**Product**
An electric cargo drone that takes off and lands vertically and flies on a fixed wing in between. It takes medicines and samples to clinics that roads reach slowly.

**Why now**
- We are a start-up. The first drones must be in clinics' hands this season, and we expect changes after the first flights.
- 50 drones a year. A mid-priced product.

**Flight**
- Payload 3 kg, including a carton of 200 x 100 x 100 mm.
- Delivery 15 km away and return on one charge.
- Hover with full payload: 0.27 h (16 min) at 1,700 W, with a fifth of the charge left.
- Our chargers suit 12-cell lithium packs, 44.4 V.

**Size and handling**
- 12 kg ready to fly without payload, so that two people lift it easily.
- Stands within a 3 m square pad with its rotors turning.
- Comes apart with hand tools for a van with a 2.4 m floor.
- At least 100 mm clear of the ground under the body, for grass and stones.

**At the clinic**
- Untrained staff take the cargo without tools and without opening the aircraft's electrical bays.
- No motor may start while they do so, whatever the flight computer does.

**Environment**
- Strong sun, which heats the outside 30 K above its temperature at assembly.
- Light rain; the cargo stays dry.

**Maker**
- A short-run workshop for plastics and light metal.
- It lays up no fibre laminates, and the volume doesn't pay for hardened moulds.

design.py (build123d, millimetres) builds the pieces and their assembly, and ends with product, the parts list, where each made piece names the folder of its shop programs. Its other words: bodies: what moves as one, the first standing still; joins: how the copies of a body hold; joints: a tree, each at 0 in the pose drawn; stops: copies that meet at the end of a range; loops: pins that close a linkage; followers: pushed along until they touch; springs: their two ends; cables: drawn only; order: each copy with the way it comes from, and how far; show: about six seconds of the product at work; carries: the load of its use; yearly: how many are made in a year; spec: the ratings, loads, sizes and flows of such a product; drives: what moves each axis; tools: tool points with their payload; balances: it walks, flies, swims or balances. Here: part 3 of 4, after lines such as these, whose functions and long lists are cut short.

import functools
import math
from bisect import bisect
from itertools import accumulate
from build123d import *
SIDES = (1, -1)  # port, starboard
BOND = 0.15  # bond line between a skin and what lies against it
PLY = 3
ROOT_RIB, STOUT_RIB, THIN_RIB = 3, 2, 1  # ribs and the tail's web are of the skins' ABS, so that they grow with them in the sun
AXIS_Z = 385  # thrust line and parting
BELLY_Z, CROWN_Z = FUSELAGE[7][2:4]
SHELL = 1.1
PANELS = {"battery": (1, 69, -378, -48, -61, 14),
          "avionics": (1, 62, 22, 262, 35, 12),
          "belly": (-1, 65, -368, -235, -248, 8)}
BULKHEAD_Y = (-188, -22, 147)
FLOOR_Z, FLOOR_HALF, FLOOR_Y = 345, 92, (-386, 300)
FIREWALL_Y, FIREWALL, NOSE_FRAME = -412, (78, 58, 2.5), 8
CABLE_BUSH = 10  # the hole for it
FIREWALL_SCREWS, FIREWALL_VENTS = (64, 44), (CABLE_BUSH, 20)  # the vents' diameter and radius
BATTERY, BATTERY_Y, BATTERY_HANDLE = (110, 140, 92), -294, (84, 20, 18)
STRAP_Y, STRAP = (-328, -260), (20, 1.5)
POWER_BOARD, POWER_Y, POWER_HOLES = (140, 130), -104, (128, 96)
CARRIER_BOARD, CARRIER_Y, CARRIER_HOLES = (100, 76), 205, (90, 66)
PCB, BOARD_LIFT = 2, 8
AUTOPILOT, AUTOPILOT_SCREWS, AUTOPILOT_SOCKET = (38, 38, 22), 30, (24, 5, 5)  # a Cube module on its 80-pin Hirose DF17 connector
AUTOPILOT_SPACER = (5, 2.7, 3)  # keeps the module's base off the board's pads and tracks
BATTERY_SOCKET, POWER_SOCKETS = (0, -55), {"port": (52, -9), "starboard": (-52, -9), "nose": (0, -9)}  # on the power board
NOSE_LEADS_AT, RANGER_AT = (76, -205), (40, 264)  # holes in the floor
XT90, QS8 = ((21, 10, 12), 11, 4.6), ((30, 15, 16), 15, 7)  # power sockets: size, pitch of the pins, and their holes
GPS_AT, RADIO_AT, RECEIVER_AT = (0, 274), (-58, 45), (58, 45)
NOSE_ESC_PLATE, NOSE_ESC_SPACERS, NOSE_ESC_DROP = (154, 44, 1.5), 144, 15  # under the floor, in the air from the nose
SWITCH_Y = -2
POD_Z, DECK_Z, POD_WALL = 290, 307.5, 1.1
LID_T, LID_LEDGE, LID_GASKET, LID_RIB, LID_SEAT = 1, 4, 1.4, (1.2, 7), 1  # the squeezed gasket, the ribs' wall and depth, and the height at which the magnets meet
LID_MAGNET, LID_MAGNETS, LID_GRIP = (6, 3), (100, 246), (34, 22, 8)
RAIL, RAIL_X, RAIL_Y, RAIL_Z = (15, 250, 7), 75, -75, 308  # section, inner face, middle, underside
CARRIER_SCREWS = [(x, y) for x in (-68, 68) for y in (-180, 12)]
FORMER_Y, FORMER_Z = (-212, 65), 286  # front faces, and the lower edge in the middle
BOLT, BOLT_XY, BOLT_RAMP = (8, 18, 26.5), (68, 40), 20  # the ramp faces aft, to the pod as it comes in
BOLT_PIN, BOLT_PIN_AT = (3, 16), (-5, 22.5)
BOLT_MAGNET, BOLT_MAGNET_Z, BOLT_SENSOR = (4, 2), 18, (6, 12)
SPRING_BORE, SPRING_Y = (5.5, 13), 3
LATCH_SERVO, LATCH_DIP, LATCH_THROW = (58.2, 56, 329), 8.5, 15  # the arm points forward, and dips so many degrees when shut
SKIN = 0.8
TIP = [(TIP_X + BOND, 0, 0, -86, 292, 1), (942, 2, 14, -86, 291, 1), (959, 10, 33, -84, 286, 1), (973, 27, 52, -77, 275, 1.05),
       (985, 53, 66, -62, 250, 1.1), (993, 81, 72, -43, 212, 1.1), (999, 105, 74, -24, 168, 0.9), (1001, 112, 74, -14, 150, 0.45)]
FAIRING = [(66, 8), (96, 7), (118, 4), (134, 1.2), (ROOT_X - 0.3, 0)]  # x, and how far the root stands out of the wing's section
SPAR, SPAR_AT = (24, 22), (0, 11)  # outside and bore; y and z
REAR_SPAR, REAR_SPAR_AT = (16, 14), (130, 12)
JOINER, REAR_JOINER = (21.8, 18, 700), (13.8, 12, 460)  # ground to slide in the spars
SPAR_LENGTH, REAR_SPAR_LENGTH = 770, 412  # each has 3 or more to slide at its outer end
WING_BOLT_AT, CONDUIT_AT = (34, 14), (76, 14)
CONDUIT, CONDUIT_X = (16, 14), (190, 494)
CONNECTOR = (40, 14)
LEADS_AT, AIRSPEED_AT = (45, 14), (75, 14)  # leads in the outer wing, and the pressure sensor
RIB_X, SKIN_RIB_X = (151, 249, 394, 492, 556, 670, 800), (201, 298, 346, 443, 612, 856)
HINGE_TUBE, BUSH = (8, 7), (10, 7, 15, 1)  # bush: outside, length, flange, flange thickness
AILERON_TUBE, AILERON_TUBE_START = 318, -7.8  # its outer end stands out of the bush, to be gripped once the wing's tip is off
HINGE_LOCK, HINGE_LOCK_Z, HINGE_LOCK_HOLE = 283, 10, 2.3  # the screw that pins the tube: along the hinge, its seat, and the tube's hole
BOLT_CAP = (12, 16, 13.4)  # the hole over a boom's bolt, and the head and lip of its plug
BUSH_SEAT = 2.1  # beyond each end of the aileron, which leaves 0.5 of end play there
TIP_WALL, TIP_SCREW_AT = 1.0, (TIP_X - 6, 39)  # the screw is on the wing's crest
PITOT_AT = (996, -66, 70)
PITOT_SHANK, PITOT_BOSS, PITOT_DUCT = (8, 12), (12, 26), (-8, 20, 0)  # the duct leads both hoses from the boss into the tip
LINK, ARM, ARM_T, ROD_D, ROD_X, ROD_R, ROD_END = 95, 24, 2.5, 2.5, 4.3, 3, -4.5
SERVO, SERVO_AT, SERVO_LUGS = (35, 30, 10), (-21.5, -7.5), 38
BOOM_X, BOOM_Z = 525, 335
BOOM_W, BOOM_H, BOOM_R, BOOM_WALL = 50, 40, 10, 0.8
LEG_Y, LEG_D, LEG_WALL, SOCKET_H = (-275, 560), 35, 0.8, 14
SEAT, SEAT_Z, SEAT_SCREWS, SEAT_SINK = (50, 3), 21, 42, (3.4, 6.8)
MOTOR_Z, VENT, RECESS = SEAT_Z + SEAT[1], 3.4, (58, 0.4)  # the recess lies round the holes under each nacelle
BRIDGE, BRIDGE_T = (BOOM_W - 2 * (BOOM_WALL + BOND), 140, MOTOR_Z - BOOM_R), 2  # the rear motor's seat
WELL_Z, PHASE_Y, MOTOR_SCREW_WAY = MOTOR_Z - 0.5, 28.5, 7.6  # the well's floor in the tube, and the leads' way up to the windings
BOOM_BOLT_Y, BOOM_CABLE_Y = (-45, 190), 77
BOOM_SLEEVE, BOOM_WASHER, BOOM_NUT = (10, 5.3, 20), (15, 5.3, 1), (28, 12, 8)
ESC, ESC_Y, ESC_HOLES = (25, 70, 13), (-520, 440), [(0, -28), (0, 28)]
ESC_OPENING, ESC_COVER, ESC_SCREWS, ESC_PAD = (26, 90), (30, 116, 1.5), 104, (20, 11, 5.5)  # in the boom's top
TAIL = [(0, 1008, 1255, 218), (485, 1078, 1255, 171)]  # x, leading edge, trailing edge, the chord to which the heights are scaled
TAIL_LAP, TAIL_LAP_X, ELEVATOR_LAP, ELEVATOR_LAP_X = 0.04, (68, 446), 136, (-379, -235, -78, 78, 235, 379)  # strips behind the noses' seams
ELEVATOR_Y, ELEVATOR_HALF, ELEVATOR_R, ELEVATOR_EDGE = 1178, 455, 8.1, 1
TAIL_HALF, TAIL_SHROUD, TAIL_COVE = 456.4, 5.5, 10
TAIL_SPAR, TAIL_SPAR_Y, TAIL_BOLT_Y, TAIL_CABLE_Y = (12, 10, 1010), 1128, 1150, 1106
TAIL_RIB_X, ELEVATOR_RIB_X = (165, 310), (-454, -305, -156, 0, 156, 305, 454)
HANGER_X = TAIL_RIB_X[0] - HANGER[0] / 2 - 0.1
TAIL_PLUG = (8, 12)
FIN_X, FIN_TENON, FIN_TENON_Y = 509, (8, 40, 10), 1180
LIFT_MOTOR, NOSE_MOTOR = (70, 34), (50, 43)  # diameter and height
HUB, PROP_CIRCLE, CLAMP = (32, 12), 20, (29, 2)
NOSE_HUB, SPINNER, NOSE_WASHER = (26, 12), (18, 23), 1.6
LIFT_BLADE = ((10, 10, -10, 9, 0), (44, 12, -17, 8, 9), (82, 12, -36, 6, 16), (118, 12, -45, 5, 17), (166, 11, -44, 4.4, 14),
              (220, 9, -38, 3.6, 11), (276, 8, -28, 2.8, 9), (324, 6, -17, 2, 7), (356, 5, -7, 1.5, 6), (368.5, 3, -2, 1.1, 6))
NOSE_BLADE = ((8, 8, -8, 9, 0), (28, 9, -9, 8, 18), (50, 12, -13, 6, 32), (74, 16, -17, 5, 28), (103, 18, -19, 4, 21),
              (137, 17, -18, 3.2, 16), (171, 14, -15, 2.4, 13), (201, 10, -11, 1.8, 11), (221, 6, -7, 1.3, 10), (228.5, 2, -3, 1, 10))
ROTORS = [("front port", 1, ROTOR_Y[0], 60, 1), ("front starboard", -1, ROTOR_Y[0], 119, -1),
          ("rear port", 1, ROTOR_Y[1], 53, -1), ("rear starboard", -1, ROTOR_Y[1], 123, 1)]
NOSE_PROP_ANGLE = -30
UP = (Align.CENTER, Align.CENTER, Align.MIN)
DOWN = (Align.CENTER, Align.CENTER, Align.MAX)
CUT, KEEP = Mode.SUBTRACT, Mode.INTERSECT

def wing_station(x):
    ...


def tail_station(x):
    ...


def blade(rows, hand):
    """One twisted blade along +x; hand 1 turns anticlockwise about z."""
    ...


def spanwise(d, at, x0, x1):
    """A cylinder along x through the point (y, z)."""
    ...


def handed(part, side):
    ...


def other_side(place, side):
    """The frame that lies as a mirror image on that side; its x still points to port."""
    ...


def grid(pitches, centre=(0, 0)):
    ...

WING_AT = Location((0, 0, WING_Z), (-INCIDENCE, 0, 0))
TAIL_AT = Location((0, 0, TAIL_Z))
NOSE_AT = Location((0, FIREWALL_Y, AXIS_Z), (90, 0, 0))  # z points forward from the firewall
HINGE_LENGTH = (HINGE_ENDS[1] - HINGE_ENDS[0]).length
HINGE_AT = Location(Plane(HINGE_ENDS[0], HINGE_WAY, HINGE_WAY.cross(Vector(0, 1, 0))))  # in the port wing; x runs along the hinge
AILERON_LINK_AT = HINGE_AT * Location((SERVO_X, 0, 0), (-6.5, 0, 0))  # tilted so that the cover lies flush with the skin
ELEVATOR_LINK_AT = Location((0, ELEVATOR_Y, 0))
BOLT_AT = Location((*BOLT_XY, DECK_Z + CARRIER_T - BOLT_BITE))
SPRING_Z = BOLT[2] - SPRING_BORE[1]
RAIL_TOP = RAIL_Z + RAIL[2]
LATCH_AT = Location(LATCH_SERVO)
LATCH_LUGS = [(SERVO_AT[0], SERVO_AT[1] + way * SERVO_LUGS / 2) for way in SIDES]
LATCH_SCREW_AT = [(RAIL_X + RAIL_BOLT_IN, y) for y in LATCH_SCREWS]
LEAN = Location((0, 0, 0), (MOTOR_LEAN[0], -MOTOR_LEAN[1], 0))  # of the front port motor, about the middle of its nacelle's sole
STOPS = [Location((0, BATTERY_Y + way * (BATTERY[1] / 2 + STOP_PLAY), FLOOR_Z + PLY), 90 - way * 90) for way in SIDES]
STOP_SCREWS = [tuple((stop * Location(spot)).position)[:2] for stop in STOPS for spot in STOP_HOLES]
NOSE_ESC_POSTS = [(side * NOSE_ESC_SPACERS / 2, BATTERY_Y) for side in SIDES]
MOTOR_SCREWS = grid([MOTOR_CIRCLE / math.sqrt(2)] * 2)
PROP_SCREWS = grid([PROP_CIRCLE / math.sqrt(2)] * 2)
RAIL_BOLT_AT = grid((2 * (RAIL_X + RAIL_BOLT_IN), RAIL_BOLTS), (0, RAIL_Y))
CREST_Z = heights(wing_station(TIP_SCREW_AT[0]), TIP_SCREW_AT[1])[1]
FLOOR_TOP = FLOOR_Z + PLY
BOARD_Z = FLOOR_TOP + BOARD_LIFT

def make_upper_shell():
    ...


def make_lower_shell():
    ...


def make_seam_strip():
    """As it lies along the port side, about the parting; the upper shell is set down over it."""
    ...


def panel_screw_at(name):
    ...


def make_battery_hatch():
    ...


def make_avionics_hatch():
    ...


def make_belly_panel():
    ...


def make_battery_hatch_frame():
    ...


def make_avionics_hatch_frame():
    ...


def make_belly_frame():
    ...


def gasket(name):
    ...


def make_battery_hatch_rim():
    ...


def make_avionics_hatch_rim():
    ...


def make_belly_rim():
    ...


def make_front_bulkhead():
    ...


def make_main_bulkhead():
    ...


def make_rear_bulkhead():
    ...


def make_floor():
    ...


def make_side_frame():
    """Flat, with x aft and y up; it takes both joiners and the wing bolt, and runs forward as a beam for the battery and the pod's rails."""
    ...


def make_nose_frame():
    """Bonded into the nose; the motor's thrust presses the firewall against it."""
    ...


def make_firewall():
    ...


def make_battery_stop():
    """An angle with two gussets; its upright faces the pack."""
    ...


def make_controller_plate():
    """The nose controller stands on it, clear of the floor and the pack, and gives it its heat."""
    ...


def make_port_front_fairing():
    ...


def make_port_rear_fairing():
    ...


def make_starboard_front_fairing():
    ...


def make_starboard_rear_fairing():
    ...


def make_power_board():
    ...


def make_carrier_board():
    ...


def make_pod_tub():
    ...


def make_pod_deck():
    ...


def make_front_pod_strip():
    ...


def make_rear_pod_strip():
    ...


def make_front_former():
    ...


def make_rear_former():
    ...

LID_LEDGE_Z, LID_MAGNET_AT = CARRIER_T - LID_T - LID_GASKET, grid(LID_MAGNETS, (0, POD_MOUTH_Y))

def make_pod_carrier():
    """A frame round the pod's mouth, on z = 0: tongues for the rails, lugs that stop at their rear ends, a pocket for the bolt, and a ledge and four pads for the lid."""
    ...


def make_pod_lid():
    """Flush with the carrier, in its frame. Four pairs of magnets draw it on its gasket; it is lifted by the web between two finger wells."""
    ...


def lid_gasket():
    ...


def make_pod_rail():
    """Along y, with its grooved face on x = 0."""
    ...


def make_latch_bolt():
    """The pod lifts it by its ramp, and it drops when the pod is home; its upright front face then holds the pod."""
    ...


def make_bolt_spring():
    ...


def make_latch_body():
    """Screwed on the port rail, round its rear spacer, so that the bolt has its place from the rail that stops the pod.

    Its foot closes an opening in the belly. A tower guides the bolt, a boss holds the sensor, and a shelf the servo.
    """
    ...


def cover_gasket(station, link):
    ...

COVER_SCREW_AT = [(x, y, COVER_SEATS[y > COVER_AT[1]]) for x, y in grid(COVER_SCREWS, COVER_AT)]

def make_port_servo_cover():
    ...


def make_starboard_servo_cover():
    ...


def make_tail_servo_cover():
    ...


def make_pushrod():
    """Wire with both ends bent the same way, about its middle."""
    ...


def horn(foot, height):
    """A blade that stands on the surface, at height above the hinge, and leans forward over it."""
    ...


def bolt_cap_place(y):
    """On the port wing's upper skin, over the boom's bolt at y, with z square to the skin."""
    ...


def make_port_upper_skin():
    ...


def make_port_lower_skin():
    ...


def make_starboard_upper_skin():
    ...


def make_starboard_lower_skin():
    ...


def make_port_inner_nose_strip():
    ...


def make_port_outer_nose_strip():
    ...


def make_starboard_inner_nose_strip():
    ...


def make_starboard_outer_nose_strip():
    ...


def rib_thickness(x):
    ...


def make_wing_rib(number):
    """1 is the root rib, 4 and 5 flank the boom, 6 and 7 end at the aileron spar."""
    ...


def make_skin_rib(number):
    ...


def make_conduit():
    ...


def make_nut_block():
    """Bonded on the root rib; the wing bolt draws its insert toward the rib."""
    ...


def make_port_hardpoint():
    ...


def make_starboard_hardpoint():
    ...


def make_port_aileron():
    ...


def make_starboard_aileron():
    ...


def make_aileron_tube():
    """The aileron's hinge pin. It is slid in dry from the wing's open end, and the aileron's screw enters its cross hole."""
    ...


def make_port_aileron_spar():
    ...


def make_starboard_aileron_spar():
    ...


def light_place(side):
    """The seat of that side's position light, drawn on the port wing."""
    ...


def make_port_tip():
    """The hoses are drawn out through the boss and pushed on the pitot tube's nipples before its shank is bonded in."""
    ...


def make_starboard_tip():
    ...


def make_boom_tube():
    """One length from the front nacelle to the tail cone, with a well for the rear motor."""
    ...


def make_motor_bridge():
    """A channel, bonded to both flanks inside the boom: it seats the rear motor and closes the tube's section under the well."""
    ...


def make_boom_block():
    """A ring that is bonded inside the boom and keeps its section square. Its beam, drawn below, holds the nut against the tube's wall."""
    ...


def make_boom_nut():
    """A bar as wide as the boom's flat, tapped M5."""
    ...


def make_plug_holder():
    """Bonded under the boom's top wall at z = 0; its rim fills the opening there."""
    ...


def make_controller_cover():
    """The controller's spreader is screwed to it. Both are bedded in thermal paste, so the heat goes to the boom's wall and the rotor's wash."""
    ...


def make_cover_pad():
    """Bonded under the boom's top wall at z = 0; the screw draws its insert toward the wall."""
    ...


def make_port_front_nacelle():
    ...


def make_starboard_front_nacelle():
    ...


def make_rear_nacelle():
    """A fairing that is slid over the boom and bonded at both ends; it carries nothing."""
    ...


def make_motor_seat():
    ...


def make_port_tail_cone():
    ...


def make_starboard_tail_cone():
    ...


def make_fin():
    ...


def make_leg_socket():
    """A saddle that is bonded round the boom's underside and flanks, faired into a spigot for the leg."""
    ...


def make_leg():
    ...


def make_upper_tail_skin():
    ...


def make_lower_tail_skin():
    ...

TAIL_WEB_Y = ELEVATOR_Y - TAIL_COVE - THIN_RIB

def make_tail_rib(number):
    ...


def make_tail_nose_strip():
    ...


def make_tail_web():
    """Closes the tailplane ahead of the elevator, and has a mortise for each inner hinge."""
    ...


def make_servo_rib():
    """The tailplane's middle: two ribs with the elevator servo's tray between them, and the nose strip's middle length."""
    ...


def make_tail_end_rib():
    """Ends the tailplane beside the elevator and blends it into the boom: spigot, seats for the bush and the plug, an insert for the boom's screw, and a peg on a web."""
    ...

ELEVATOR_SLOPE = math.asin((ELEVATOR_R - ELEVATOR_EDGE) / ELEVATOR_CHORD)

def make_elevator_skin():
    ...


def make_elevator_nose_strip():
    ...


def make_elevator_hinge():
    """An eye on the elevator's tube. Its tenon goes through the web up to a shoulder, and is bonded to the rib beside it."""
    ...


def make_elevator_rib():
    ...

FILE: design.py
def make_elevator_horn():
    flank = Plane(Location((0, 0, 0), (-math.degrees(ELEVATOR_SLOPE), 0, 0))).offset(ELEVATOR_R + 0.05)
    with BuildPart() as lever:
        add(horn(5, ELEVATOR_R))
        with BuildSketch(flank):
            with Locations((0, 19)):
                RectangleRounded(24, 32, 4)
        extrude(amount=1.2)
        split(bisect_by=flank, keep=Keep.TOP)
    return lever.part


# ======== Propeller fittings

def make_propeller_plate():
    with BuildPart() as plate:
        with BuildSketch():
            Circle(CLAMP[0] / 2)
            Circle(3, mode=CUT)
            with Locations(*PROP_SCREWS):
                Circle(3.4 / 2, mode=CUT)
        extrude(amount=CLAMP[1])
    return plate.part


SPINNER_THREAD, SPINNER_DRILL, SPINNER_BAR = 12, 14.5, (3, 18)  # depths of the M8 tap's tip and of its drill; tommy bar's hole and its height


def make_spinner_nut():
    r, high = SPINNER[0] / 2, SPINNER[1]
    with BuildPart() as nut:
        with BuildSketch(Plane.XZ):
            with BuildLine():
                Polyline((0, high), (0, 0), (r, 0), (r, high - r))
                RadiusArc((r, high - r), (0, high), -r)
            make_face()
        revolve(axis=Axis.Z)
        Cylinder(8 / 2, SPINNER_THREAD, align=UP, mode=CUT)
        Cylinder(6.8 / 2, SPINNER_DRILL, align=UP, mode=CUT)
        add(spanwise(SPINNER_BAR[0], (0, SPINNER_BAR[1]), -r, r), mode=CUT)
    return nut.part


# ======== Bought parts

def tube(outside, bore, length):
    with BuildPart() as stock:
        Cylinder(outside / 2, length, align=UP)
        Cylinder(bore / 2, length, align=UP, mode=CUT)
    return stock.part


def make_joiner(size):
    with BuildPart() as joiner:
        add(tube(*size))
        chamfer(joiner.edges().filter_by(GeomType.CIRCLE).group_by(SortBy.RADIUS)[-1], 0.6)
    return joiner.part


def propeller(rows, hand, hub, bore, screws=()):
    with BuildPart() as prop:
        Cylinder(hub[0] / 2, hub[1])
        with PolarLocations(0, 2):
            add(blade(rows, hand))
        Cylinder(bore / 2, 30, mode=CUT)
        if screws:
            with Locations(*screws):
                Cylinder(3.2 / 2, 30, mode=CUT)
    return prop.part


MOTOR_BASE, MOTOR_BEARING = 7, (8, 16, 5)  # base's height; 688 bearings: bore, outside, width


def make_motor_stator(size):
    """The base with its bearing tube, and the twelve teeth of the stack; 4 x M4 on the 30 circle."""
    d, high = size
    with BuildPart() as stator:
        Cylinder(d / 2 - 3, MOTOR_BASE, align=UP)
        with PolarLocations(d / 2 - 3, 4):
            Cylinder(d / 8, MOTOR_BASE, align=UP, mode=CUT)
        Cylinder(MOTOR_BEARING[1] / 2 + 2.5, high - 8, align=UP)
        with BuildSketch(Plane.XY.offset(MOTOR_BASE + 4)):
            Circle(d / 4)
            with PolarLocations(d / 4 - 1, 12):
                Rectangle(d / 4 - 3.6, d / 24, align=(Align.MIN, Align.CENTER))
        extrude(amount=high - MOTOR_BASE - 14)
        Cylinder(MOTOR_BEARING[1] / 2, high, align=UP, mode=CUT)
        with Locations(*MOTOR_SCREWS):
            Cylinder(4 / 2, MOTOR_BASE, align=UP, mode=CUT)
    return stator.part


def make_motor_windings(size):
    d, high = size
    with BuildPart() as windings:
        with Locations((0, 0, MOTOR_BASE + 2)):
            with PolarLocations(d / 4 + 0.5, 12):
                Box(d / 4 - 6, d / 9, high - MOTOR_BASE - 10, align=(Align.MIN, Align.CENTER, Align.MIN))
            Cylinder(d / 4 + 2, 1.5, align=UP)
            Cylinder(d / 4 - 1, 1.5, align=UP, mode=CUT)
        add(make_motor_stator(size), mode=CUT)
    return windings.part


def make_motor_bell(size, stud):
    """The bell with fourteen magnets and its shaft; it ends in a pilot and four M3 holes, or in an M8 stud."""
    d, high = size
    with BuildPart() as bell:
        with Locations((0, 0, MOTOR_BASE + 1)):
            Cylinder(d / 2, high - MOTOR_BASE - 1, align=UP)
            chamfer(bell.edges().group_by(Axis.Z)[-1], 2)
            Cylinder(d / 2 - 1.5, high - MOTOR_BASE - 5, align=UP, mode=CUT)
        with Locations((0, 0, MOTOR_BASE + 4)):
            with PolarLocations(d / 2 - 1.3, 14):
                Box(2.4, d / 7, high - MOTOR_BASE - 14, align=(Align.MAX, Align.CENTER, Align.MIN))
        with Locations((0, 0, high)):
            with PolarLocations(d * 0.35, 6):
                Cylinder(d / 11, 5, align=DOWN, mode=CUT)
            Cylinder(13, 7, align=DOWN)
            Cylinder(MOTOR_BEARING[0] / 2 - 0.02, high - 0.5, align=DOWN)
            Cylinder(8 / 2 if stud else 6 / 2, NOSE_HUB[1] + NOSE_WASHER + 8 if stud else 6, align=UP)
            if not stud:
                with Locations(*PROP_SCREWS):
                    Cylinder(3 / 2, 7, align=DOWN, mode=CUT)
        with Locations((0, 0, 0.5)):  # retaining clip
            Cylinder(5.5, 1.3, align=UP)
    return bell.part


def make_controller():
    """A potted speed controller that stands on its heat spreader, in which two M3 holes are tapped."""
    with BuildPart() as esc:
        Box(*ESC, align=UP)
        fillet(esc.edges().filter_by(Axis.Y).group_by(Axis.Z)[-1], 2)
        with Locations(*ESC_HOLES):
            Cylinder(3 / 2, 6, align=UP, mode=CUT)
    return esc.part


def make_servo_case():
    """About its output axis, which runs along x."""
    with BuildPart() as case:
        with Locations((*SERVO_AT, 0)):
            Box(*SERVO)
            fillet(case.edges().filter_by(Axis.X), 1.5)
            with BuildSketch():
                with Locations(SERVO_AT):
                    SlotOverall(SERVO_LUGS + 7, 7, rotation=90)
                    with GridLocations(0, SERVO_LUGS, 1, 2):
                        Circle(2.4 / 2, mode=CUT)
            extrude(amount=1, both=True)
        add(spanwise(6, (0, 0), -12, 0), mode=CUT)
    return case.part


def make_servo_output():
    """The 25-tooth output with its arm screwed on."""
    with BuildPart() as output:
        with BuildSketch(Plane.YZ):
            Circle(4.5)
            with Locations((0, ARM)):
                Circle(3)
            make_hull()
            with Locations((0, ARM)):
                Circle(ROD_D / 2 + 0.04, mode=CUT)
        extrude(amount=ARM_T / 2, both=True)
        add(spanwise(5.9, (0, 0), -11.9, 0))
        add(spanwise(8.5, (0, 0), -3.8, 0))
        add(spanwise(5, (0, 0), 0, 2.6))
    return output.part


def make_bush():
    """Its flange lies on z = 0 and above."""
    with BuildPart() as bush:
        Cylinder(BUSH[2] / 2, BUSH[3], align=UP)
        Cylinder(BUSH[0] / 2 + 0.03, BUSH[1] - BUSH[3], align=DOWN)
        Cylinder(HINGE_TUBE[0] / 2 + 0.04, 20, mode=CUT)
    return bush.part


def slug(d, length):
    """A magnet, pin or sensor, from z = 0 up."""
    with BuildPart() as piece:
        Cylinder(d / 2, length, align=UP)
        chamfer(piece.edges().filter_by(GeomType.CIRCLE), 0.2)
    return piece.part


def make_bolt_cap():
    """Its head lies on the skin at z = 0, and its lip behind it."""
    hole, head, lip = BOLT_CAP
    with BuildPart() as cap:
        Cylinder(head / 2, 1.2, align=UP)
        fillet(cap.edges().group_by(Axis.Z)[-1], 1)
        Cylinder(hole / 2, SKIN + 0.2, align=DOWN)
        with Locations((0, 0, -SKIN - 0.2)):
            Cone(hole / 2 - 0.5, lip / 2, 1.8, align=DOWN)
        Cylinder(hole / 2 - 1.5, 4, align=DOWN, mode=CUT)
    return cap.part


def make_cable_bush():
    """Its flange lies on z = 0 and below."""
    with BuildPart() as bush:
        Cylinder(6.5, 1.2, align=DOWN)
        Cylinder(CABLE_BUSH / 2 - 0.05, FIREWALL[2], align=UP)
        Cylinder(8.4 / 2, 10, mode=CUT)
    return bush.part


def case(size, radius=2.0):
    with BuildPart() as box:
        Box(*size, align=UP)
        fillet(box.edges().filter_by(Axis.Z), radius)
        chamfer(box.edges().group_by(Axis.Z)[-1], radius / 3)
    return box.part


def make_battery():
    """The pack with the webbing handle by which it is lifted out."""
    wide, long, high = BATTERY_HANDLE
    with BuildPart() as pack:
        add(case(BATTERY, 5))
        with BuildSketch(Plane.XZ):
            with Locations((0, BATTERY[2])):
                RectangleRounded(wide, 2 * high, high - 2)
                RectangleRounded(wide - 4, 2 * high - 4, high - 4, mode=CUT)
        extrude(amount=long / 2, both=True)
    return pack.part


def make_autopilot():
    """It stands on four spacers; its connector lies in a recess of the underside, between four M2.5 holes."""
    with BuildPart() as module:
        add(case(AUTOPILOT, 4))
        Box(AUTOPILOT_SOCKET[0] + 1, AUTOPILOT_SOCKET[1] + 3, AUTOPILOT_SOCKET[2] - AUTOPILOT_SPACER[2], align=UP, mode=CUT)
        with GridLocations(AUTOPILOT_SCREWS, AUTOPILOT_SCREWS, 2, 2):
            Cylinder(2.5 / 2, 7, align=UP, mode=CUT)
    return module.part


def make_strap():
    """Round the pack and under the floor."""
    wide, high = BATTERY[0], BATTERY[2] + PLY
    with BuildPart() as strap:
        with BuildSketch(Plane.XZ):
            with Locations((0, high / 2)):
                RectangleRounded(wide + 2 * STRAP[1], high + 2 * STRAP[1], STRAP[1] + 0.2)
                Rectangle(wide, high, mode=CUT)
        extrude(amount=STRAP[0] / 2, both=True)
    return strap.part


def make_connector(plug):
    """A half of a wing's or boom's connector, along z from the face where both meet; two power contacts flank the signal block."""
    with BuildPart() as half:
        Box(*CONNECTOR, 14, align=DOWN)
        with BuildSketch():
            with Locations((-13, 0), (13, 0)):
                Circle(2.5)
            Trapezoid(14, 7, 80)
        extrude(amount=7) if plug else extrude(amount=-7.5, mode=CUT)
    return half.part


def make_tail_connector(plug):
    """A half of the elevator servo's connector, along z from the face where both meet; a flat keys it."""
    with BuildPart() as half:
        Cylinder(TAIL_PLUG[0] / 2, TAIL_PLUG[1], align=DOWN)
        with BuildSketch():
            Circle(2.8)
            with Locations((0, 2)):
                Rectangle(6, 2, align=(Align.CENTER, Align.MIN), mode=CUT)
        extrude(amount=5) if plug else extrude(amount=-5.5, mode=CUT)
    return half.part


def make_power_connector(kind, plug):
    """The socket stands on z = 0 and the plug on the socket; one end of the shroud is bevelled, which keys them."""
    size, pitch, hole = kind
    with BuildPart() as half:
        add(case((*size[:2], 20)) if plug else case(size, 1))
        with BuildSketch(Plane.XY.offset(0 if plug else size[2])) as shroud:
            Rectangle(*(side - (1.96 if plug else 2) for side in size[:2]))
            chamfer(shroud.vertices().group_by(Axis.X)[0], 2.5)
        extrude(amount=3 - size[2], mode=Mode.ADD if plug else CUT)
        if not plug:
            with GridLocations(pitch, 0, 2, 1):
                Cylinder(hole / 2 - 0.05, PCB + 1, align=DOWN)
    return half.part


def make_rangefinder():
    """Stands on the floor and looks down through it."""
    with BuildPart() as ranger:
        Box(22, 34, 10, align=UP)
        Cylinder(9, 12, align=DOWN)
    return ranger.part


def make_arming_switch():
    with BuildPart() as switch:
        Cylinder(8, 2, align=UP)
        chamfer(switch.edges().group_by(Axis.Z)[-1], 0.8)
        Cylinder(12 / 2, 20, align=DOWN)
        with Locations((0, 0, 2)):
            Box(1.6, 6, 16, mode=CUT)
    return switch.part


def make_pitot():
    """Points along z; its shank goes into the wing tip, and has nipples for the total and the static pressure."""
    with BuildPart() as pitot:
        Cylinder(6, 8, align=UP)
        chamfer(pitot.edges().group_by(Axis.Z)[-1], 3)
        Cylinder(2, 56, align=UP)
        Cylinder(0.7, 56, align=UP, mode=CUT)
        Cylinder(PITOT_SHANK[0] / 2, PITOT_SHANK[1], align=DOWN)
        with GridLocations(0, 3.4, 1, 2):
            Cylinder(1, PITOT_SHANK[1] + 6, align=DOWN)
            Cylinder(0.6, PITOT_SHANK[1] + 6, align=DOWN, mode=CUT)
    return pitot.part


def make_port_light():
    with BuildPart() as light:
        Sphere(7, arc_size1=0, align=UP)
        Cylinder(4, 7, align=DOWN)
    return light.part


def make_starboard_light():
    with BuildPart() as light:
        Cylinder(7, 3.5, align=UP)
        fillet(light.edges().sort_by(Axis.Z)[-1], 3)
        Cylinder(4, 7, align=DOWN)
    return light.part


HEADS = {"cap": {3: (5.5, 3), 4: (7, 4), 5: (8.5, 5)}, "button": {2.5: (4.7, 1.4), 3: (5.7, 1.65), 4: (7.6, 2.2)}, "sunk": {3: (6.72, 1.86), 4: (8.96, 2.48)},
         "pan": {2.2: (4.2, 1.8), 2.9: (5.5, 2.4)}, "thumb": {4: (16, 9.5), 5: (20, 11.5)}}  # diameter and height by thread


def make_screw(kind, d, length):
    across, high = HEADS[kind][d]
    with BuildPart() as screw:
        if kind == "sunk":
            Cone(d / 2, across / 2, high, align=DOWN)
        elif kind == "thumb":
            Cylinder(d, high, align=UP)
            with Locations((0, 0, high)):
                Cylinder(across / 2, 0.22 * across, align=DOWN)
        else:
            Cylinder(across / 2, high, align=UP)
            fillet(screw.edges().group_by(Axis.Z)[-1], high * {"cap": 0.1, "button": 0.8, "pan": 0.5}[kind])
        Cylinder(d / 2, length, align=DOWN)
        if kind != "thumb":
            with BuildSketch(Plane.XY.offset(0 if kind == "sunk" else high)):
                RegularPolygon(d * (0.4 if kind == "cap" else 0.3), 6, major_radius=False)
            extrude(amount=-high * 0.55, mode=CUT)
    return screw.part


def make_nut(d, flats, high):
    with BuildPart() as nut:
        with BuildSketch():
            RegularPolygon(flats / 2, 6, major_radius=False)
            Circle(d / 2, mode=CUT)
        extrude(amount=high)
    return nut.part


def make_insert(d, length):
    with BuildPart() as insert:
        Cylinder(d / 2 + 0.5, length, align=DOWN)
        Cylinder(d / 2, length, align=DOWN, mode=CUT)
    return insert.part


# ======== Places

def flipped(x, y, z):
    return Location((x, y, z), (180, 0, 0))


def across(side, x, at=(0, 0)):
    """A frame at x on that side whose z points outboard."""
    return Location((side * x, *at), (0, side * 90, 0))


def rib_places(frame, x, thick=PLY):
    return [frame * Location(Plane.YZ.offset(x if side > 0 else -x - thick)) for side in SIDES]


def in_wings(x):
    return rib_places(WING_AT, x, rib_thickness(x))


def on_all(frames, spots, z, turn=0):
    return [frame * Location((*spot, z), (turn, 0, 0)) for frame in frames for spot in spots]


BOOMS = [Location((side * BOOM_X, 0, BOOM_Z)) for side in SIDES]
NACELLES = [Location((side * BOOM_X, y, BOOM_Z)) for _, side, y, *_ in ROTORS]
MOTOR_AXES = [*(place * other_side(LEAN, side) for place, side in zip(NACELLES, SIDES)), *NACELLES[2:]]
LIFT_MOTORS = [place * Location((0, 0, MOTOR_Z)) for place in MOTOR_AXES]
LIFT_HUBS = [place * Location((0, 0, LIFT_MOTOR[1]), rotor[3]) for place, rotor in zip(LIFT_MOTORS, ROTORS)]
NOSE_HUB_AT = NOSE_AT * Location((0, 0, NOSE_MOTOR[1]), NOSE_PROP_ANGLE)
LEGS = [Location((side * BOOM_X, y, BOOM_Z)) for side in SIDES for y in LEG_Y]
BOOM_BOLTS = on_all(BOOMS, [(0, y) for y in BOOM_BOLT_Y], BOOM_H)
BLOCKS = [place * flipped(0, 0, 0) for place in BOOM_BOLTS]
BOOM_PLUGS = on_all(BOOMS, [(0, BOOM_CABLE_Y)], BOOM_H)
ESC_COVERS = [Location((side * BOOM_X, ESC_Y[y > 0], BOOM_Z + BOOM_H)) for _, side, y, *_ in ROTORS]
ESC_SCREW_AT = [(0, way * ESC_SCREWS / 2) for way in SIDES]
NOSE_ESC_AT = Location((0, BATTERY_Y, FLOOR_Z - NOSE_ESC_DROP))
CONTROLLERS = [*on_all(ESC_COVERS, [(0, 0)], 0, 180), NOSE_ESC_AT * Location((0, 0, 0), 90)]
# Control surfaces: name, side to which the linkage faces, its frame
SURFACES = [("port aileron", 1, WING_AT * AILERON_LINK_AT), ("starboard aileron", -1, WING_AT * other_side(AILERON_LINK_AT, -1)),
            ("elevator", 1, TAIL_AT * ELEVATOR_LINK_AT)]
ELEVATOR_AT = SURFACES[2][2]
HINGES = [WING_AT * other_side(HINGE_AT, side) for side in SIDES]
BUSHES = [*(hinge * across(side, u) * Location((0, 0, 0), (turn, 0, 0)) for side, hinge in zip(SIDES, HINGES)
            for u, turn in ((-BUSH_SEAT, 0), (HINGE_LENGTH + BUSH_SEAT, 180))),
          *(ELEVATOR_AT * across(side, TAIL_HALF + BOND) * flipped(0, 0, 0) for side in SIDES)]
POWER_AT, CARRIER_AT = Location((0, POWER_Y, BOARD_Z)), Location((0, CARRIER_Y, BOARD_Z))
SOCKETS, BATTERY_SOCKET_AT = [POWER_AT * Location((*at, PCB), 90) for at in POWER_SOCKETS.values()], POWER_AT * Location((*BATTERY_SOCKET, PCB))
BOARD_POSTS = on_all([POWER_AT], grid(POWER_HOLES), 0) + on_all([CARRIER_AT], grid(CARRIER_HOLES), 0)
LIGHTS = [WING_AT * other_side(light_place(side), side) for side in SIDES]
PITOT_PLACE = WING_AT * Location(PITOT_AT, (90, 0, 0))
CONNECTOR_X = FAIRING[-1][0]
BEARING_Z = lambda size: (2, size[1] - 8 - MOTOR_BEARING[2])
WING_BOLT_X, NUT_BLOCK_X = FLOOR_HALF - PLY, RIB_X[0] + ROOT_RIB
TAIL_X = TAIL[1][0]
POD_AT = Location((0, 0, DECK_Z))
BOLT_SENSOR_AT = BOLT_AT * Location((0, -BOLT[1] / 2 - 1.1, BOLT_MAGNET_Z), (90, 0, 0))
BOLT_CAPS = [WING_AT * other_side(bolt_cap_place(y), side) * Location((0, 0, 0.02)) for side in SIDES for y in BOOM_BOLT_Y]
TAIL_PLUG_AT = TAIL_AT * across(1, TAIL_X, (TAIL_CABLE_Y, 0))

if __name__ == "__main__":
    ribs = [make_wing_rib(number) for number in range(1, 8)]
    skin_ribs = [make_skin_rib(number) for number in range(1, 7)]
    tail_ribs = [make_tail_rib(number) for number in (1, 2)]
    side_frame, rail, conduit, nut_block = make_side_frame(), make_pod_rail(), make_conduit(), make_nut_block()
    boom_tube, rear_nacelle, seat, fin = make_boom_tube(), make_rear_nacelle(), make_motor_seat(), make_fin()
    leg_socket, leg, plate, end_rib = make_leg_socket(), make_leg(), make_propeller_plate(), make_tail_end_rib()
    boom_block, esc_cover, pad = make_boom_block(), make_controller_cover(), make_cover_pad()
    bridge, boom_nut, plug_holder, stop = make_motor_bridge(), make_boom_nut(), make_plug_holder(), make_battery_stop()
    seam_strip, tail_strip, elevator_strip, elevator_hinge = make_seam_strip(), make_tail_nose_strip(), make_elevator_nose_strip(), make_elevator_hinge()
    elevator_skin, elevator_rib, pushrod, wing_gasket = make_elevator_skin(), make_elevator_rib(), make_pushrod(), cover_gasket(wing_station, AILERON_LINK_AT)
    magnet, bolt_cap, autopilot_spacer, latch_screw = slug(*LID_MAGNET), make_bolt_cap(), tube(*AUTOPILOT_SPACER), make_screw("sunk", 3, 12)
    stator, windings, bell = make_motor_stator(LIFT_MOTOR), make_motor_windings(LIFT_MOTOR), make_motor_bell(LIFT_MOTOR, False)
    bearing, controller, bush = tube(MOTOR_BEARING[1], MOTOR_BEARING[0], MOTOR_BEARING[2]), make_controller(), make_bush()
    servo_case, servo_output, retainer = make_servo_case(), make_servo_output(), tube(7, ROD_D - 0.09, 0.6)
    spar, rear_spar, hinge_tube = tube(*SPAR, SPAR_LENGTH), tube(*REAR_SPAR, REAR_SPAR_LENGTH), make_aileron_tube()
    socket, plug, strap, cable_bush = make_connector(False), make_connector(True), make_strap(), make_cable_bush()
    power_socket, power_plug = make_power_connector(XT90, False), make_power_connector(XT90, True)
    insert_m3, insert_m4, insert_m5 = make_insert(3, 4), make_insert(4, 6), make_insert(5, 7)
    nut_m3, nut_m4, washer_m4 = make_nut(3, 5.5, 4), make_nut(4, 7, 5), tube(9, 4.3, 0.8)
    boom_sleeve, boom_washer, plate_spacer = tube(*BOOM_SLEEVE), tube(*BOOM_WASHER), tube(6, 3, NOSE_ESC_DROP)
    rail_spacer, board_spacer = tube(8, 4.3, FLOOR_Z - RAIL_Z - RAIL[2]), tube(6, 3, BOARD_LIFT)
    motor_screw, seat_screw, prop_screw = make_screw("cap", 4, 8), make_screw("sunk", 3, 8), make_screw("cap", 3, 20)
    boom_bolt, autopilot_screw, tail_screw, rail_bolt = make_screw("cap", 5, 30), make_screw("button", 2.5, 10), make_screw("cap", 4, 30), make_screw("sunk", 4, 50)
    wing_bolt, hatch_screw, small_screw, esc_screw = make_screw("thumb", 5, 75), make_screw("thumb", 4, 10), make_screw("button", 3, 6), make_screw("button", 3, 8)
    stop_screw, servo_screw, firewall_screw = make_screw("button", 3, 12), make_screw("pan", 2.2, 6.5), make_screw("pan", 2.9, 9.5)
    cover_screw, here, centre = make_screw("pan", 2.2, 9.5), Location(), [(0, 0)]
    assembly = Compound(children=[
        here * make_lower_shell(),  # Lower shell-1
        here * make_upper_shell(),  # Upper shell-1
        *[Location((0, 0, AXIS_Z), (0, turn, 0)) * seam_strip for turn in (0, 180)],  # Seam strip
        here * make_battery_hatch(),  # Battery hatch-1
        here * make_avionics_hatch(),  # Avionics hatch-1
        here * make_belly_panel(),  # Belly panel-1
        here * make_battery_hatch_frame(),  # Battery hatch frame-1
        here * make_avionics_hatch_frame(),  # Avionics hatch frame-1
        here * make_belly_frame(),  # Belly frame-1
        here * gasket("battery"),  # Battery hatch gasket-1
        here * gasket("avionics"),  # Avionics hatch gasket-1
        here * gasket("belly"),  # Belly gasket-1
        here * make_battery_hatch_rim(),  # Battery hatch rim-1
        here * make_avionics_hatch_rim(),  # Avionics hatch rim-1
        here * make_belly_rim(),  # Belly rim-1
        *[panel_screw_at(name) * hatch_screw for name in ("battery", "avionics")],  # Hatch screw
        panel_screw_at("belly") * make_screw("button", 4, 10),  # Belly screw-1
        *[panel_screw_at(name) * Location((0, 0, -SHELL - 0.05)) * insert_m4 for name in PANELS],  # Hatch insert
        Location(Plane.XZ.offset(-BULKHEAD_Y[0] - PLY)) * make_front_bulkhead(),  # Front bulkhead-1
        Location(Plane.XZ.offset(-BULKHEAD_Y[1] - PLY)) * make_main_bulkhead(),  # Main bulkhead-1
        Location(Plane.XZ.offset(-BULKHEAD_Y[2] - PLY)) * make_rear_bulkhead(),  # Rear bulkhead-1
        Location((0, 0, FLOOR_Z)) * make_floor(),  # Floor-1
        *[place * side_frame for place in rib_places(here, FLOOR_HALF - PLY)],  # Side frame
        here * make_nose_frame(),  # Nose frame-1
        NOSE_AT * Location((0, 0, -FIREWALL[2])) * make_firewall(),  # Firewall-1
        NOSE_AT * Location((0, -FIREWALL_VENTS[1], -FIREWALL[2])) * cable_bush,  # Cable bush-1
        *[place * firewall_screw for place in on_all([NOSE_AT], grid(FIREWALL_SCREWS), -FIREWALL[2], 180)],  # Firewall screw
        WING_AT * make_port_front_fairing(),  # Port front fairing-1
        WING_AT * make_port_rear_fairing(),  # Port rear fairing-1
        WING_AT * make_starboard_front_fairing(),  # Starboard front fairing-1
        WING_AT * make_starboard_rear_fairing(),  # Starboard rear fairing-1
        WING_AT * across(1, -JOINER[2] / 2, SPAR_AT) * make_joiner(JOINER),  # Joiner-1
        WING_AT * across(1, -REAR_JOINER[2] / 2, REAR_SPAR_AT) * make_joiner(REAR_JOINER),  # Rear joiner-1
        *[WING_AT * Location(Plane((side * CONNECTOR_X, *CONDUIT_AT), (0, side, 0), (side, 0, 0))) * socket for side in SIDES],  # Wing socket
        Location((0, BATTERY_Y, FLOOR_TOP)) * make_battery(),  # Battery-1
        *[Location((0, y, FLOOR_Z)) * strap for y in STRAP_Y],  # Battery strap
        *[place * stop for place in STOPS],  # Battery stop
        *[Location((*spot, FLOOR_TOP + 3)) * stop_screw for spot in STOP_SCREWS],  # Stop screw
        *[flipped(*spot, FLOOR_Z) * nut_m3 for spot in STOP_SCREWS],  # Lock nut M3
        POWER_AT * make_power_board(),  # Power board-1
        *[place * board_spacer for place in on_all(BOARD_POSTS, centre, -BOARD_LIFT)],  # Board spacer
        *[place * small_screw for place in on_all(BOARD_POSTS, centre, -BOARD_LIFT - PLY, 180)],  # Spacer screw
        *[place * small_screw for place in on_all(BOARD_POSTS, centre, PCB)],  # Board screw
        *[place * power_socket for place in SOCKETS],  # Power socket
        *[place * Location((0, 0, XT90[0][2])) * power_plug for place in SOCKETS],  # Power plug
        BATTERY_SOCKET_AT * make_power_connector(QS8, False),  # Battery socket-1
        BATTERY_SOCKET_AT * Location((0, 0, QS8[0][2])) * make_power_connector(QS8, True),  # Battery plug-1
        CARRIER_AT * make_carrier_board(),  # Carrier board-1
        CARRIER_AT * Location((0, 0, PCB)) * case(AUTOPILOT_SOCKET, 0.6),  # Autopilot socket-1
        *[place * autopilot_spacer for place in on_all([CARRIER_AT], grid([AUTOPILOT_SCREWS] * 2), PCB)],  # Autopilot spacer
        CARRIER_AT * Location((0, 0, PCB + AUTOPILOT_SPACER[2])) * make_autopilot(),  # Autopilot-1
        *[place * autopilot_screw for place in on_all([CARRIER_AT], grid([AUTOPILOT_SCREWS] * 2), 0, 180)],  # Autopilot screw
        Location((*GPS_AT, FLOOR_TOP)) * case((44, 44, 14), 12),  # Satellite receiver-1
        Location((*RADIO_AT, FLOOR_TOP)) * case((28, 50, 11)),  # Telemetry radio-1
        Location((*RECEIVER_AT, FLOOR_TOP)) * case((20, 38, 8)),  # Command receiver-1
        Location((*RANGER_AT, FLOOR_TOP)) * make_rangefinder(),  # Rangefinder-1
        Location((0, SWITCH_Y, CROWN_Z + 0.05)) * make_arming_switch(),  # Arming switch-1
        flipped(0, SWITCH_Y, CROWN_Z - SHELL - 0.05) * make_nut(12, 15, 2.5),  # Switch nut-1
        *[Location((side * RAIL_X, RAIL_Y, RAIL_Z), 90 - side * 90) * rail for side in SIDES],  # Pod rail
        *[flipped(*spot, RAIL_Z) * rail_bolt for spot in RAIL_BOLT_AT],  # Rail bolt
        *[Location((*spot, RAIL_Z + RAIL[2])) * rail_spacer for spot in RAIL_BOLT_AT],  # Rail spacer
        *[Location((*spot, FLOOR_TOP)) * washer_m4 for spot in RAIL_BOLT_AT],  # Rail washer
        *[Location((*spot, FLOOR_TOP + 0.8)) * nut_m4 for spot in RAIL_BOLT_AT],  # Rail nut
        here * make_latch_body(),  # Latch body-1
        *[flipped(*spot, RAIL_TOP) * insert_m3 for spot in LATCH_SCREW_AT],  # Latch insert
        *[flipped(*spot, RAIL_Z) * latch_screw for spot in LATCH_SCREW_AT],  # Latch screw
        BOLT_AT * make_latch_bolt(),  # Latch bolt-1
        BOLT_AT * across(1, BOLT[0] / 2 - 0.5 - BOLT_PIN[1], BOLT_PIN_AT) * slug(*BOLT_PIN),  # Bolt pin-1
        BOLT_AT * Location((0, BOLT_MAGNET[1] + 0.2 - BOLT[1] / 2, BOLT_MAGNET_Z), (90, 0, 0)) * slug(*BOLT_MAGNET),  # Bolt magnet-1
        BOLT_AT * Location((0, SPRING_Y, SPRING_Z)) * make_bolt_spring(),  # Bolt spring-1
        BOLT_SENSOR_AT * slug(*BOLT_SENSOR),  # Bolt sensor-1
        here * make_pod_tub(),  # Pod tub-1
        here * make_pod_deck(),  # Pod deck-1
        here * make_front_pod_strip(),  # Front pod strip-1
        here * make_rear_pod_strip(),  # Rear pod strip-1
        Location(Plane.XZ.offset(-FORMER_Y[0] - PLY)) * make_front_former(),  # Front former-1
        Location(Plane.XZ.offset(-FORMER_Y[1] - PLY)) * make_rear_former(),  # Rear former-1
        POD_AT * make_pod_carrier(),  # Pod carrier-1
        POD_AT * make_pod_lid(),  # Pod lid-1
        POD_AT * lid_gasket(),  # Lid gasket-1
        *[place * magnet for turn in (180, 0) for place in on_all([POD_AT], LID_MAGNET_AT, LID_SEAT, turn)],  # Lid magnet
        *[flipped(*spot, DECK_Z) * insert_m3 for spot in CARRIER_SCREWS],  # Carrier insert
        *[flipped(*spot, DECK_Z - POD_WALL) * small_screw for spot in CARRIER_SCREWS],  # Carrier screw
        WING_AT * make_port_upper_skin(),  # Port upper skin-1
        WING_AT * make_port_lower_skin(),  # Port lower skin-1

        WING_AT * make_starboard_upper_skin(),  # Starboard upper skin-1
        WING_AT * make_starboard_lower_skin(),  # Starboard lower skin-1
        *[place * ribs[0] for place in in_wings(RIB_X[0])],  # Root rib
        *[place * ribs[1] for place in in_wings(RIB_X[1])],  # Second rib
        *[place * ribs[2] for place in in_wings(RIB_X[2])],  # Third rib
        *[place * ribs[3] for place in in_wings(RIB_X[3])],  # Inner boom rib
        *[place * ribs[4] for place in in_wings(RIB_X[4])],  # Outer boom rib
        *[place * ribs[5] for place in in_wings(RIB_X[5])],  # Sixth rib
        *[place * ribs[6] for place in in_wings(RIB_X[6])],  # Seventh rib
        *[place * skin_ribs[0] for place in in_wings(SKIN_RIB_X[0])],  # First skin rib
        *[place * skin_ribs[1] for place in in_wings(SKIN_RIB_X[1])],  # Second skin rib
        *[place * skin_ribs[2] for place in in_wings(SKIN_RIB_X[2])],  # Third skin rib
        *[place * skin_ribs[3] for place in in_wings(SKIN_RIB_X[3])],  # Fourth skin rib
        *[place * skin_ribs[4] for place in in_wings(SKIN_RIB_X[4])],  # Fifth skin rib
        *[place * skin_ribs[5] for place in in_wings(SKIN_RIB_X[5])],  # Sixth skin rib
        WING_AT * make_port_inner_nose_strip(),  # Port inner nose strip-1
        WING_AT * make_starboard_inner_nose_strip(),  # Starboard inner nose strip-1
        WING_AT * make_port_outer_nose_strip(),  # Port outer nose strip-1
        WING_AT * make_starboard_outer_nose_strip(),  # Starboard outer nose strip-1
        *[WING_AT * across(side, RIB_X[0], SPAR_AT) * spar for side in SIDES],  # Main spar
        *[WING_AT * across(side, RIB_X[0], REAR_SPAR_AT) * rear_spar for side in SIDES],  # Rear spar
        *[WING_AT * across(side, CONDUIT_X[0], CONDUIT_AT) * conduit for side in SIDES],  # Conduit
        *[WING_AT * Location(Plane((side * CONNECTOR_X, *CONDUIT_AT), (0, -side, 0), (-side, 0, 0))) * plug for side in SIDES],  # Wing plug
        *[WING_AT * across(side, NUT_BLOCK_X, WING_BOLT_AT) * nut_block for side in SIDES],  # Nut block
        *[WING_AT * across(side, NUT_BLOCK_X + 9, WING_BOLT_AT) * insert_m5 for side in SIDES],  # Wing insert
        *[WING_AT * across(side, WING_BOLT_X, WING_BOLT_AT) * flipped(0, 0, 0) * wing_bolt for side in SIDES],  # Wing bolt
        WING_AT * make_port_hardpoint(),  # Port hardpoint-1
        WING_AT * make_starboard_hardpoint(),  # Starboard hardpoint-1
        WING_AT * make_port_aileron_spar(),  # Port aileron spar-1
        WING_AT * make_starboard_aileron_spar(),  # Starboard aileron spar-1
        WING_AT * make_port_aileron(),  # Port aileron-1
        WING_AT * make_starboard_aileron(),  # Starboard aileron-1
        *[hinge * across(side, AILERON_TUBE_START) * hinge_tube for side, hinge in zip(SIDES, HINGES)],  # Aileron tube
        *[hinge * Location((side * HINGE_LOCK, 0, HINGE_LOCK_Z)) * cover_screw for side, hinge in zip(SIDES, HINGES)],  # Hinge screw
        *[place * bush for place in BUSHES],  # Hinge bush
        WING_AT * make_port_tip(),  # Port tip-1
        WING_AT * make_starboard_tip(),  # Starboard tip-1
        *[WING_AT * Location((side * TIP_SCREW_AT[0], TIP_SCREW_AT[1], CREST_Z + 0.03)) * servo_screw for side in SIDES],  # Tip screw
        LIGHTS[0] * make_port_light(),  # Port light-1
        LIGHTS[1] * make_starboard_light(),  # Starboard light-1
        PITOT_PLACE * make_pitot(),  # Pitot tube-1
        WING_AT * across(1, TIP[0][0], AIRSPEED_AT) * flipped(0, 0, 0) * case((20, 36, 10)),  # Airspeed sensor-1
        *[link * Location((0, -LINK, 0), (0, 90 - side * 90, 0)) * servo_case for _, side, link in SURFACES],  # Servo case
        LATCH_AT * servo_case,  # Servo case-4
        *[link * Location((0, -LINK, 0), 90 - side * 90) * servo_output for _, side, link in SURFACES],  # Servo arm
        LATCH_AT * Location((0, 0, 0), (90 + LATCH_DIP, 0, 0)) * servo_output,  # Servo arm-4
        *[link * Location((side * SERVO_AT[0], SERVO_AT[1] - LINK + way * SERVO_LUGS / 2, 1)) * servo_screw for _, side, link in SURFACES for way in SIDES],  # Servo screw
        *[place * servo_screw for place in on_all([LATCH_AT], LATCH_LUGS, 1)],  # Servo screw
        SURFACES[0][2] * make_port_servo_cover(),  # Port servo cover-1
        SURFACES[1][2] * make_starboard_servo_cover(),  # Starboard servo cover-1
        ELEVATOR_AT * make_tail_servo_cover(),  # Tail servo cover-1
        SURFACES[0][2] * wing_gasket,  # Port servo gasket-1
        SURFACES[1][2] * handed(wing_gasket, -1),  # Starboard servo gasket-1
        ELEVATOR_AT * cover_gasket(tail_station, ELEVATOR_LINK_AT),  # Tail servo gasket-1
        *[link * Location((side * x, y, z)) * cover_screw for _, side, link in SURFACES for x, y, z in COVER_SCREW_AT],  # Cover screw
        *[link * Location((0, -LINK / 2, ARM), 90 - side * 90) * pushrod for _, side, link in SURFACES],  # Pushrod
        *[link * across(-side, ARM_T / 2 + 0.15, (y, ARM)) * retainer for _, side, link in SURFACES for y in (-LINK, 0)],  # Rod retainer
        *[place * boom_tube for place in BOOMS],  # Boom tube
        *[place * boom_block for place in BLOCKS],  # Boom block
        *[place * boom_nut for place in on_all(BLOCKS, centre, BOOM_WALL)],  # Boom nut
        *[place * boom_sleeve for place in BOOM_BOLTS],  # Boom sleeve
        *[place * boom_washer for place in on_all(BOOM_BOLTS, centre, BOOM_SLEEVE[2])],  # Boom washer
        *[place * boom_bolt for place in on_all(BOOM_BOLTS, centre, BOOM_SLEEVE[2] + BOOM_WASHER[2])],  # Boom bolt
        *[place * bolt_cap for place in BOLT_CAPS],  # Bolt cap
        *[place * plug_holder for place in on_all(BOOM_PLUGS, centre, -BOOM_WALL)],  # Plug holder
        *[place * Location((0, 0, 0), 90) * plug for place in BOOM_PLUGS],  # Boom plug
        *[place * Location((0, 0, 0), 90) * Location((0, 0, 0), (0, 180, 0)) * socket for place in BOOM_PLUGS],  # Pylon socket
        *[place * leg_socket for place in LEGS],  # Leg socket
        *[place * leg for place in on_all(LEGS, centre, -BOOM_Z)],  # Leg
        NACELLES[0] * make_port_front_nacelle(),  # Port front nacelle-1
        NACELLES[1] * make_starboard_front_nacelle(),  # Starboard front nacelle-1
        *[place * rear_nacelle for place in NACELLES[2:]],  # Rear nacelle
        *[place * seat for place in on_all(MOTOR_AXES[:2], centre, SEAT_Z)],  # Motor seat
        *[place * bridge for place in NACELLES[2:]],  # Motor bridge
        NACELLES[2] * Location((0, -PHASE_Y, MOTOR_Z - BRIDGE_T)) * cable_bush,  # Cable bush-2
        NACELLES[3] * Location((0, -PHASE_Y, MOTOR_Z - BRIDGE_T)) * cable_bush,  # Cable bush-3
        *[place * insert_m3 for place in on_all(MOTOR_AXES[:2], grid([SEAT_SCREWS] * 2), SEAT_Z)],  # Seat insert
        *[place * seat_screw for place in on_all(MOTOR_AXES[:2], grid([SEAT_SCREWS] * 2), MOTOR_Z)],  # Seat screw
        *[place * motor_screw for place in on_all(MOTOR_AXES[:2], MOTOR_SCREWS, SEAT_Z, 180) + on_all(NACELLES[2:], MOTOR_SCREWS, MOTOR_Z - BRIDGE_T, 180)],  # Motor screw
        *[place * motor_screw for place in on_all([NOSE_AT], MOTOR_SCREWS, -FIREWALL[2], 180)],  # Motor screw
        *[place * stator for place in LIFT_MOTORS],  # Lift stator
        *[place * windings for place in LIFT_MOTORS],  # Lift windings
        *[place * Location((0, 0, z)) * bearing for place in LIFT_MOTORS for z in BEARING_Z(LIFT_MOTOR)],  # Lift bearing
        *[place * Location((0, 0, -LIFT_MOTOR[1])) * bell for place in LIFT_HUBS],  # Lift bell
        LIFT_HUBS[0] * Location((0, 0, HUB[1] / 2)) * propeller(LIFT_BLADE, ROTORS[0][4], HUB, 6.05, PROP_SCREWS),  # Front port propeller-1
        LIFT_HUBS[1] * Location((0, 0, HUB[1] / 2)) * propeller(LIFT_BLADE, ROTORS[1][4], HUB, 6.05, PROP_SCREWS),  # Front starboard propeller-1
        LIFT_HUBS[2] * Location((0, 0, HUB[1] / 2)) * propeller(LIFT_BLADE, ROTORS[2][4], HUB, 6.05, PROP_SCREWS),  # Rear port propeller-1
        LIFT_HUBS[3] * Location((0, 0, HUB[1] / 2)) * propeller(LIFT_BLADE, ROTORS[3][4], HUB, 6.05, PROP_SCREWS),  # Rear starboard propeller-1
        *[place * plate for place in on_all(LIFT_HUBS, centre, HUB[1])],  # Propeller plate
        *[place * prop_screw for place in on_all(LIFT_HUBS, PROP_SCREWS, HUB[1] + CLAMP[1])],  # Propeller screw
        *[place * esc_cover for place in ESC_COVERS],  # Controller cover
        *[place * pad for place in on_all(ESC_COVERS, ESC_SCREW_AT, -BOOM_WALL)],  # Cover pad
        *[place * insert_m3 for place in on_all(ESC_COVERS, ESC_SCREW_AT, -BOOM_WALL - ESC_PAD[2], 180)],  # Pad insert
        *[place * esc_screw for place in on_all(ESC_COVERS, ESC_SCREW_AT, ESC_COVER[2])],  # Controller screw
        *[place * controller for place in CONTROLLERS],  # Speed controller
        *[place * small_screw for place in on_all(CONTROLLERS, ESC_HOLES, -ESC_COVER[2], 180)],  # Spreader screw
        NOSE_ESC_AT * Location((0, 0, -NOSE_ESC_PLATE[2])) * make_controller_plate(),  # Controller plate-1
        *[Location((*post, FLOOR_Z - NOSE_ESC_DROP)) * plate_spacer for post in NOSE_ESC_POSTS],  # Plate spacer
        *[flipped(*post, FLOOR_Z - NOSE_ESC_DROP - NOSE_ESC_PLATE[2]) * esc_screw for post in NOSE_ESC_POSTS],  # Plate screw
        *[Location((*post, FLOOR_TOP)) * esc_screw for post in NOSE_ESC_POSTS],  # Plate screw
        NOSE_AT * make_motor_stator(NOSE_MOTOR),  # Nose stator-1
        NOSE_AT * make_motor_windings(NOSE_MOTOR),  # Nose windings-1
        *[NOSE_AT * Location((0, 0, z)) * bearing for z in BEARING_Z(NOSE_MOTOR)],  # Nose bearing
        NOSE_AT * make_motor_bell(NOSE_MOTOR, True),  # Nose bell-1
        NOSE_HUB_AT * Location((0, 0, NOSE_HUB[1] / 2)) * propeller(NOSE_BLADE, 1, NOSE_HUB, 8.05),  # Nose propeller-1
        NOSE_HUB_AT * Location((0, 0, NOSE_HUB[1])) * tube(16, 8.4, NOSE_WASHER),  # Nose washer-1
        NOSE_HUB_AT * Location((0, 0, NOSE_HUB[1] + NOSE_WASHER)) * make_spinner_nut(),  # Spinner nut-1
        BOOMS[0] * make_port_tail_cone(),  # Port tail cone-1
        BOOMS[1] * make_starboard_tail_cone(),  # Starboard tail cone-1
        *[Location((side * FIN_X, 0, BOOM_Z + BOOM_H + 0.05)) * fin for side in SIDES],  # Fin
        TAIL_AT * make_upper_tail_skin(),  # Upper tail skin-1
        TAIL_AT * make_lower_tail_skin(),  # Lower tail skin-1
        TAIL_AT * make_servo_rib(),  # Servo rib-1
        *[TAIL_AT * Location((0, 0, 0), (0, turn, 0)) * tail_strip for turn in (0, 180)],  # Tail nose strip
        *[place * tail_ribs[0] for place in rib_places(TAIL_AT, TAIL_RIB_X[0], STOUT_RIB)],  # Inner tail rib
        *[place * tail_ribs[1] for place in rib_places(TAIL_AT, TAIL_RIB_X[1], STOUT_RIB)],  # Outer tail rib
        TAIL_AT * Location(Plane.XZ.offset(-TAIL_WEB_Y - THIN_RIB)) * make_tail_web(),  # Tail web-1
        TAIL_AT * across(1, -TAIL_SPAR[2] / 2, (TAIL_SPAR_Y, 0)) * tube(*TAIL_SPAR),  # Tail spar-1
        *[TAIL_AT * Location((0, 0, 0), (0, 90 - side * 90, 0)) * end_rib for side in SIDES],  # Tail end rib
        *[TAIL_AT * across(side, TAIL_X - 0.05, (TAIL_BOLT_Y, 0)) * insert_m4 for side in SIDES],  # Tail insert
        *[TAIL_AT * across(side, TAIL_X + 24, (TAIL_BOLT_Y, 0)) * tail_screw for side in SIDES],  # Tail screw
        TAIL_PLUG_AT * make_tail_connector(True),  # Tail plug-1
        TAIL_PLUG_AT * Location((0, 0, 0), (0, 180, 0)) * make_tail_connector(False),  # Tail socket-1
        *[ELEVATOR_AT * Location((0, 0, 0), (0, turn, 0)) * elevator_skin for turn in (0, 180)],  # Elevator skin
        *[ELEVATOR_AT * Location(Plane.YZ.offset(x)) * elevator_rib for x in ELEVATOR_RIB_X],  # Elevator rib
        *[ELEVATOR_AT * Location((x, 0, 0)) * elevator_strip for x in ELEVATOR_LAP_X],  # Elevator nose strip
        *[ELEVATOR_AT * Location((side * HANGER_X, 0, 0)) * elevator_hinge for side in SIDES],  # Elevator hinge
        ELEVATOR_AT * across(1, -ELEVATOR_HALF - 8) * tube(*HINGE_TUBE, 2 * ELEVATOR_HALF + 16),  # Elevator tube-1
        ELEVATOR_AT * make_elevator_horn(),  # Elevator horn-1
    ])


# ======== Product

GREEN, PURPLE, BARE, CARBON = "#a9d9b4 paint", "#5a1466 paint", "light grey plastic", "#1c1e1f plastic"
TITLES = [(1, "Port"), (-1, "Starboard")]
WING_RIBS = ["Root rib", "Second rib", "Third rib", "Inner boom rib", "Outer boom rib", "Sixth rib", "Seventh rib"]
SKIN_RIBS = [f"{place} skin rib" for place in ("First", "Second", "Third", "Fourth", "Fifth", "Sixth")]
RIB_ORDER = sorted(zip(RIB_X + SKIN_RIB_X, WING_RIBS + SKIN_RIBS))
HATCHES = [(name, lid, *(f"{stem} {part}" for part in ("rim", "frame", "gasket")))
           for name, lid, stem in (("battery", "Battery hatch", "Battery hatch"), ("avionics", "Avionics hatch", "Avionics hatch"), ("belly", "Belly panel", "Belly"))]
SERVO_BAYS = ["Port servo", "Starboard servo", "Tail servo"]
LIFT_MOTOR_NAME = "brushless outrunner motor 6215, 100 KV, 60 V, 1200 W peak"
NOSE_MOTOR_NAME = "brushless outrunner motor 4120, 170 KV, 60 V, 1500 W peak, shaft M8 with a knurled driver"
SERVO_NAME = "wing servo 10 mm, digital, sealed to IP67, steel gears, ball bearings, 7.4 V, 1.1 N m"


def made(names, material, finish, **more):
    return {name: {"folder": name.lower().replace(" ", "_"), "material": material, "finish": finish, **more} for name in names}


def both(*names):
    return [f"{title} {name}" for name in names for _, title in TITLES]


def bought(name, material, finish, grams, **more):
    return {"bought": name, "material": material, "finish": finish, "grams": grams, **more}


def carbon_tube(size, length, kind="roll-wrapped"):
    grams = round(math.pi / 4 * (size[0] ** 2 - size[1] ** 2) * length * 0.00155)
    return bought(f"{kind} carbon tube {size[0]} x {size[1]}, {length:g} long", "carbon fibre laminate", CARBON, grams)


def thread(male, d, pitch, spot, z0, z1):
    return {"male": male, "d": d, "pitch": pitch, "from": [*spot, z0], "to": [*spot, z1]}


def copies(name, first=1, last=None):
    return [f"{name}-{number}" for number in range(first, (last or first) + 1)]


def fours(name, k):
    """The k-th set of four, counted from 0."""
    return copies(name, 4 * k + 1, 4 * k + 4)


def point(place, x=0.0, y=0.0, z=0.0):
    return [round(v, 3) for v in (place * Location((x, y, z))).position]


def way(place, x=0.0, y=0.0, z=0.0):
    return [round(v, 6) for v in (place * Location((x, y, z))).position - place.position]


def put(names, direction=None, travel=40):
    names = [names] if isinstance(names, str) else names
    return {"put": names, "from": direction, "travel": travel} if direction else {"put": names}
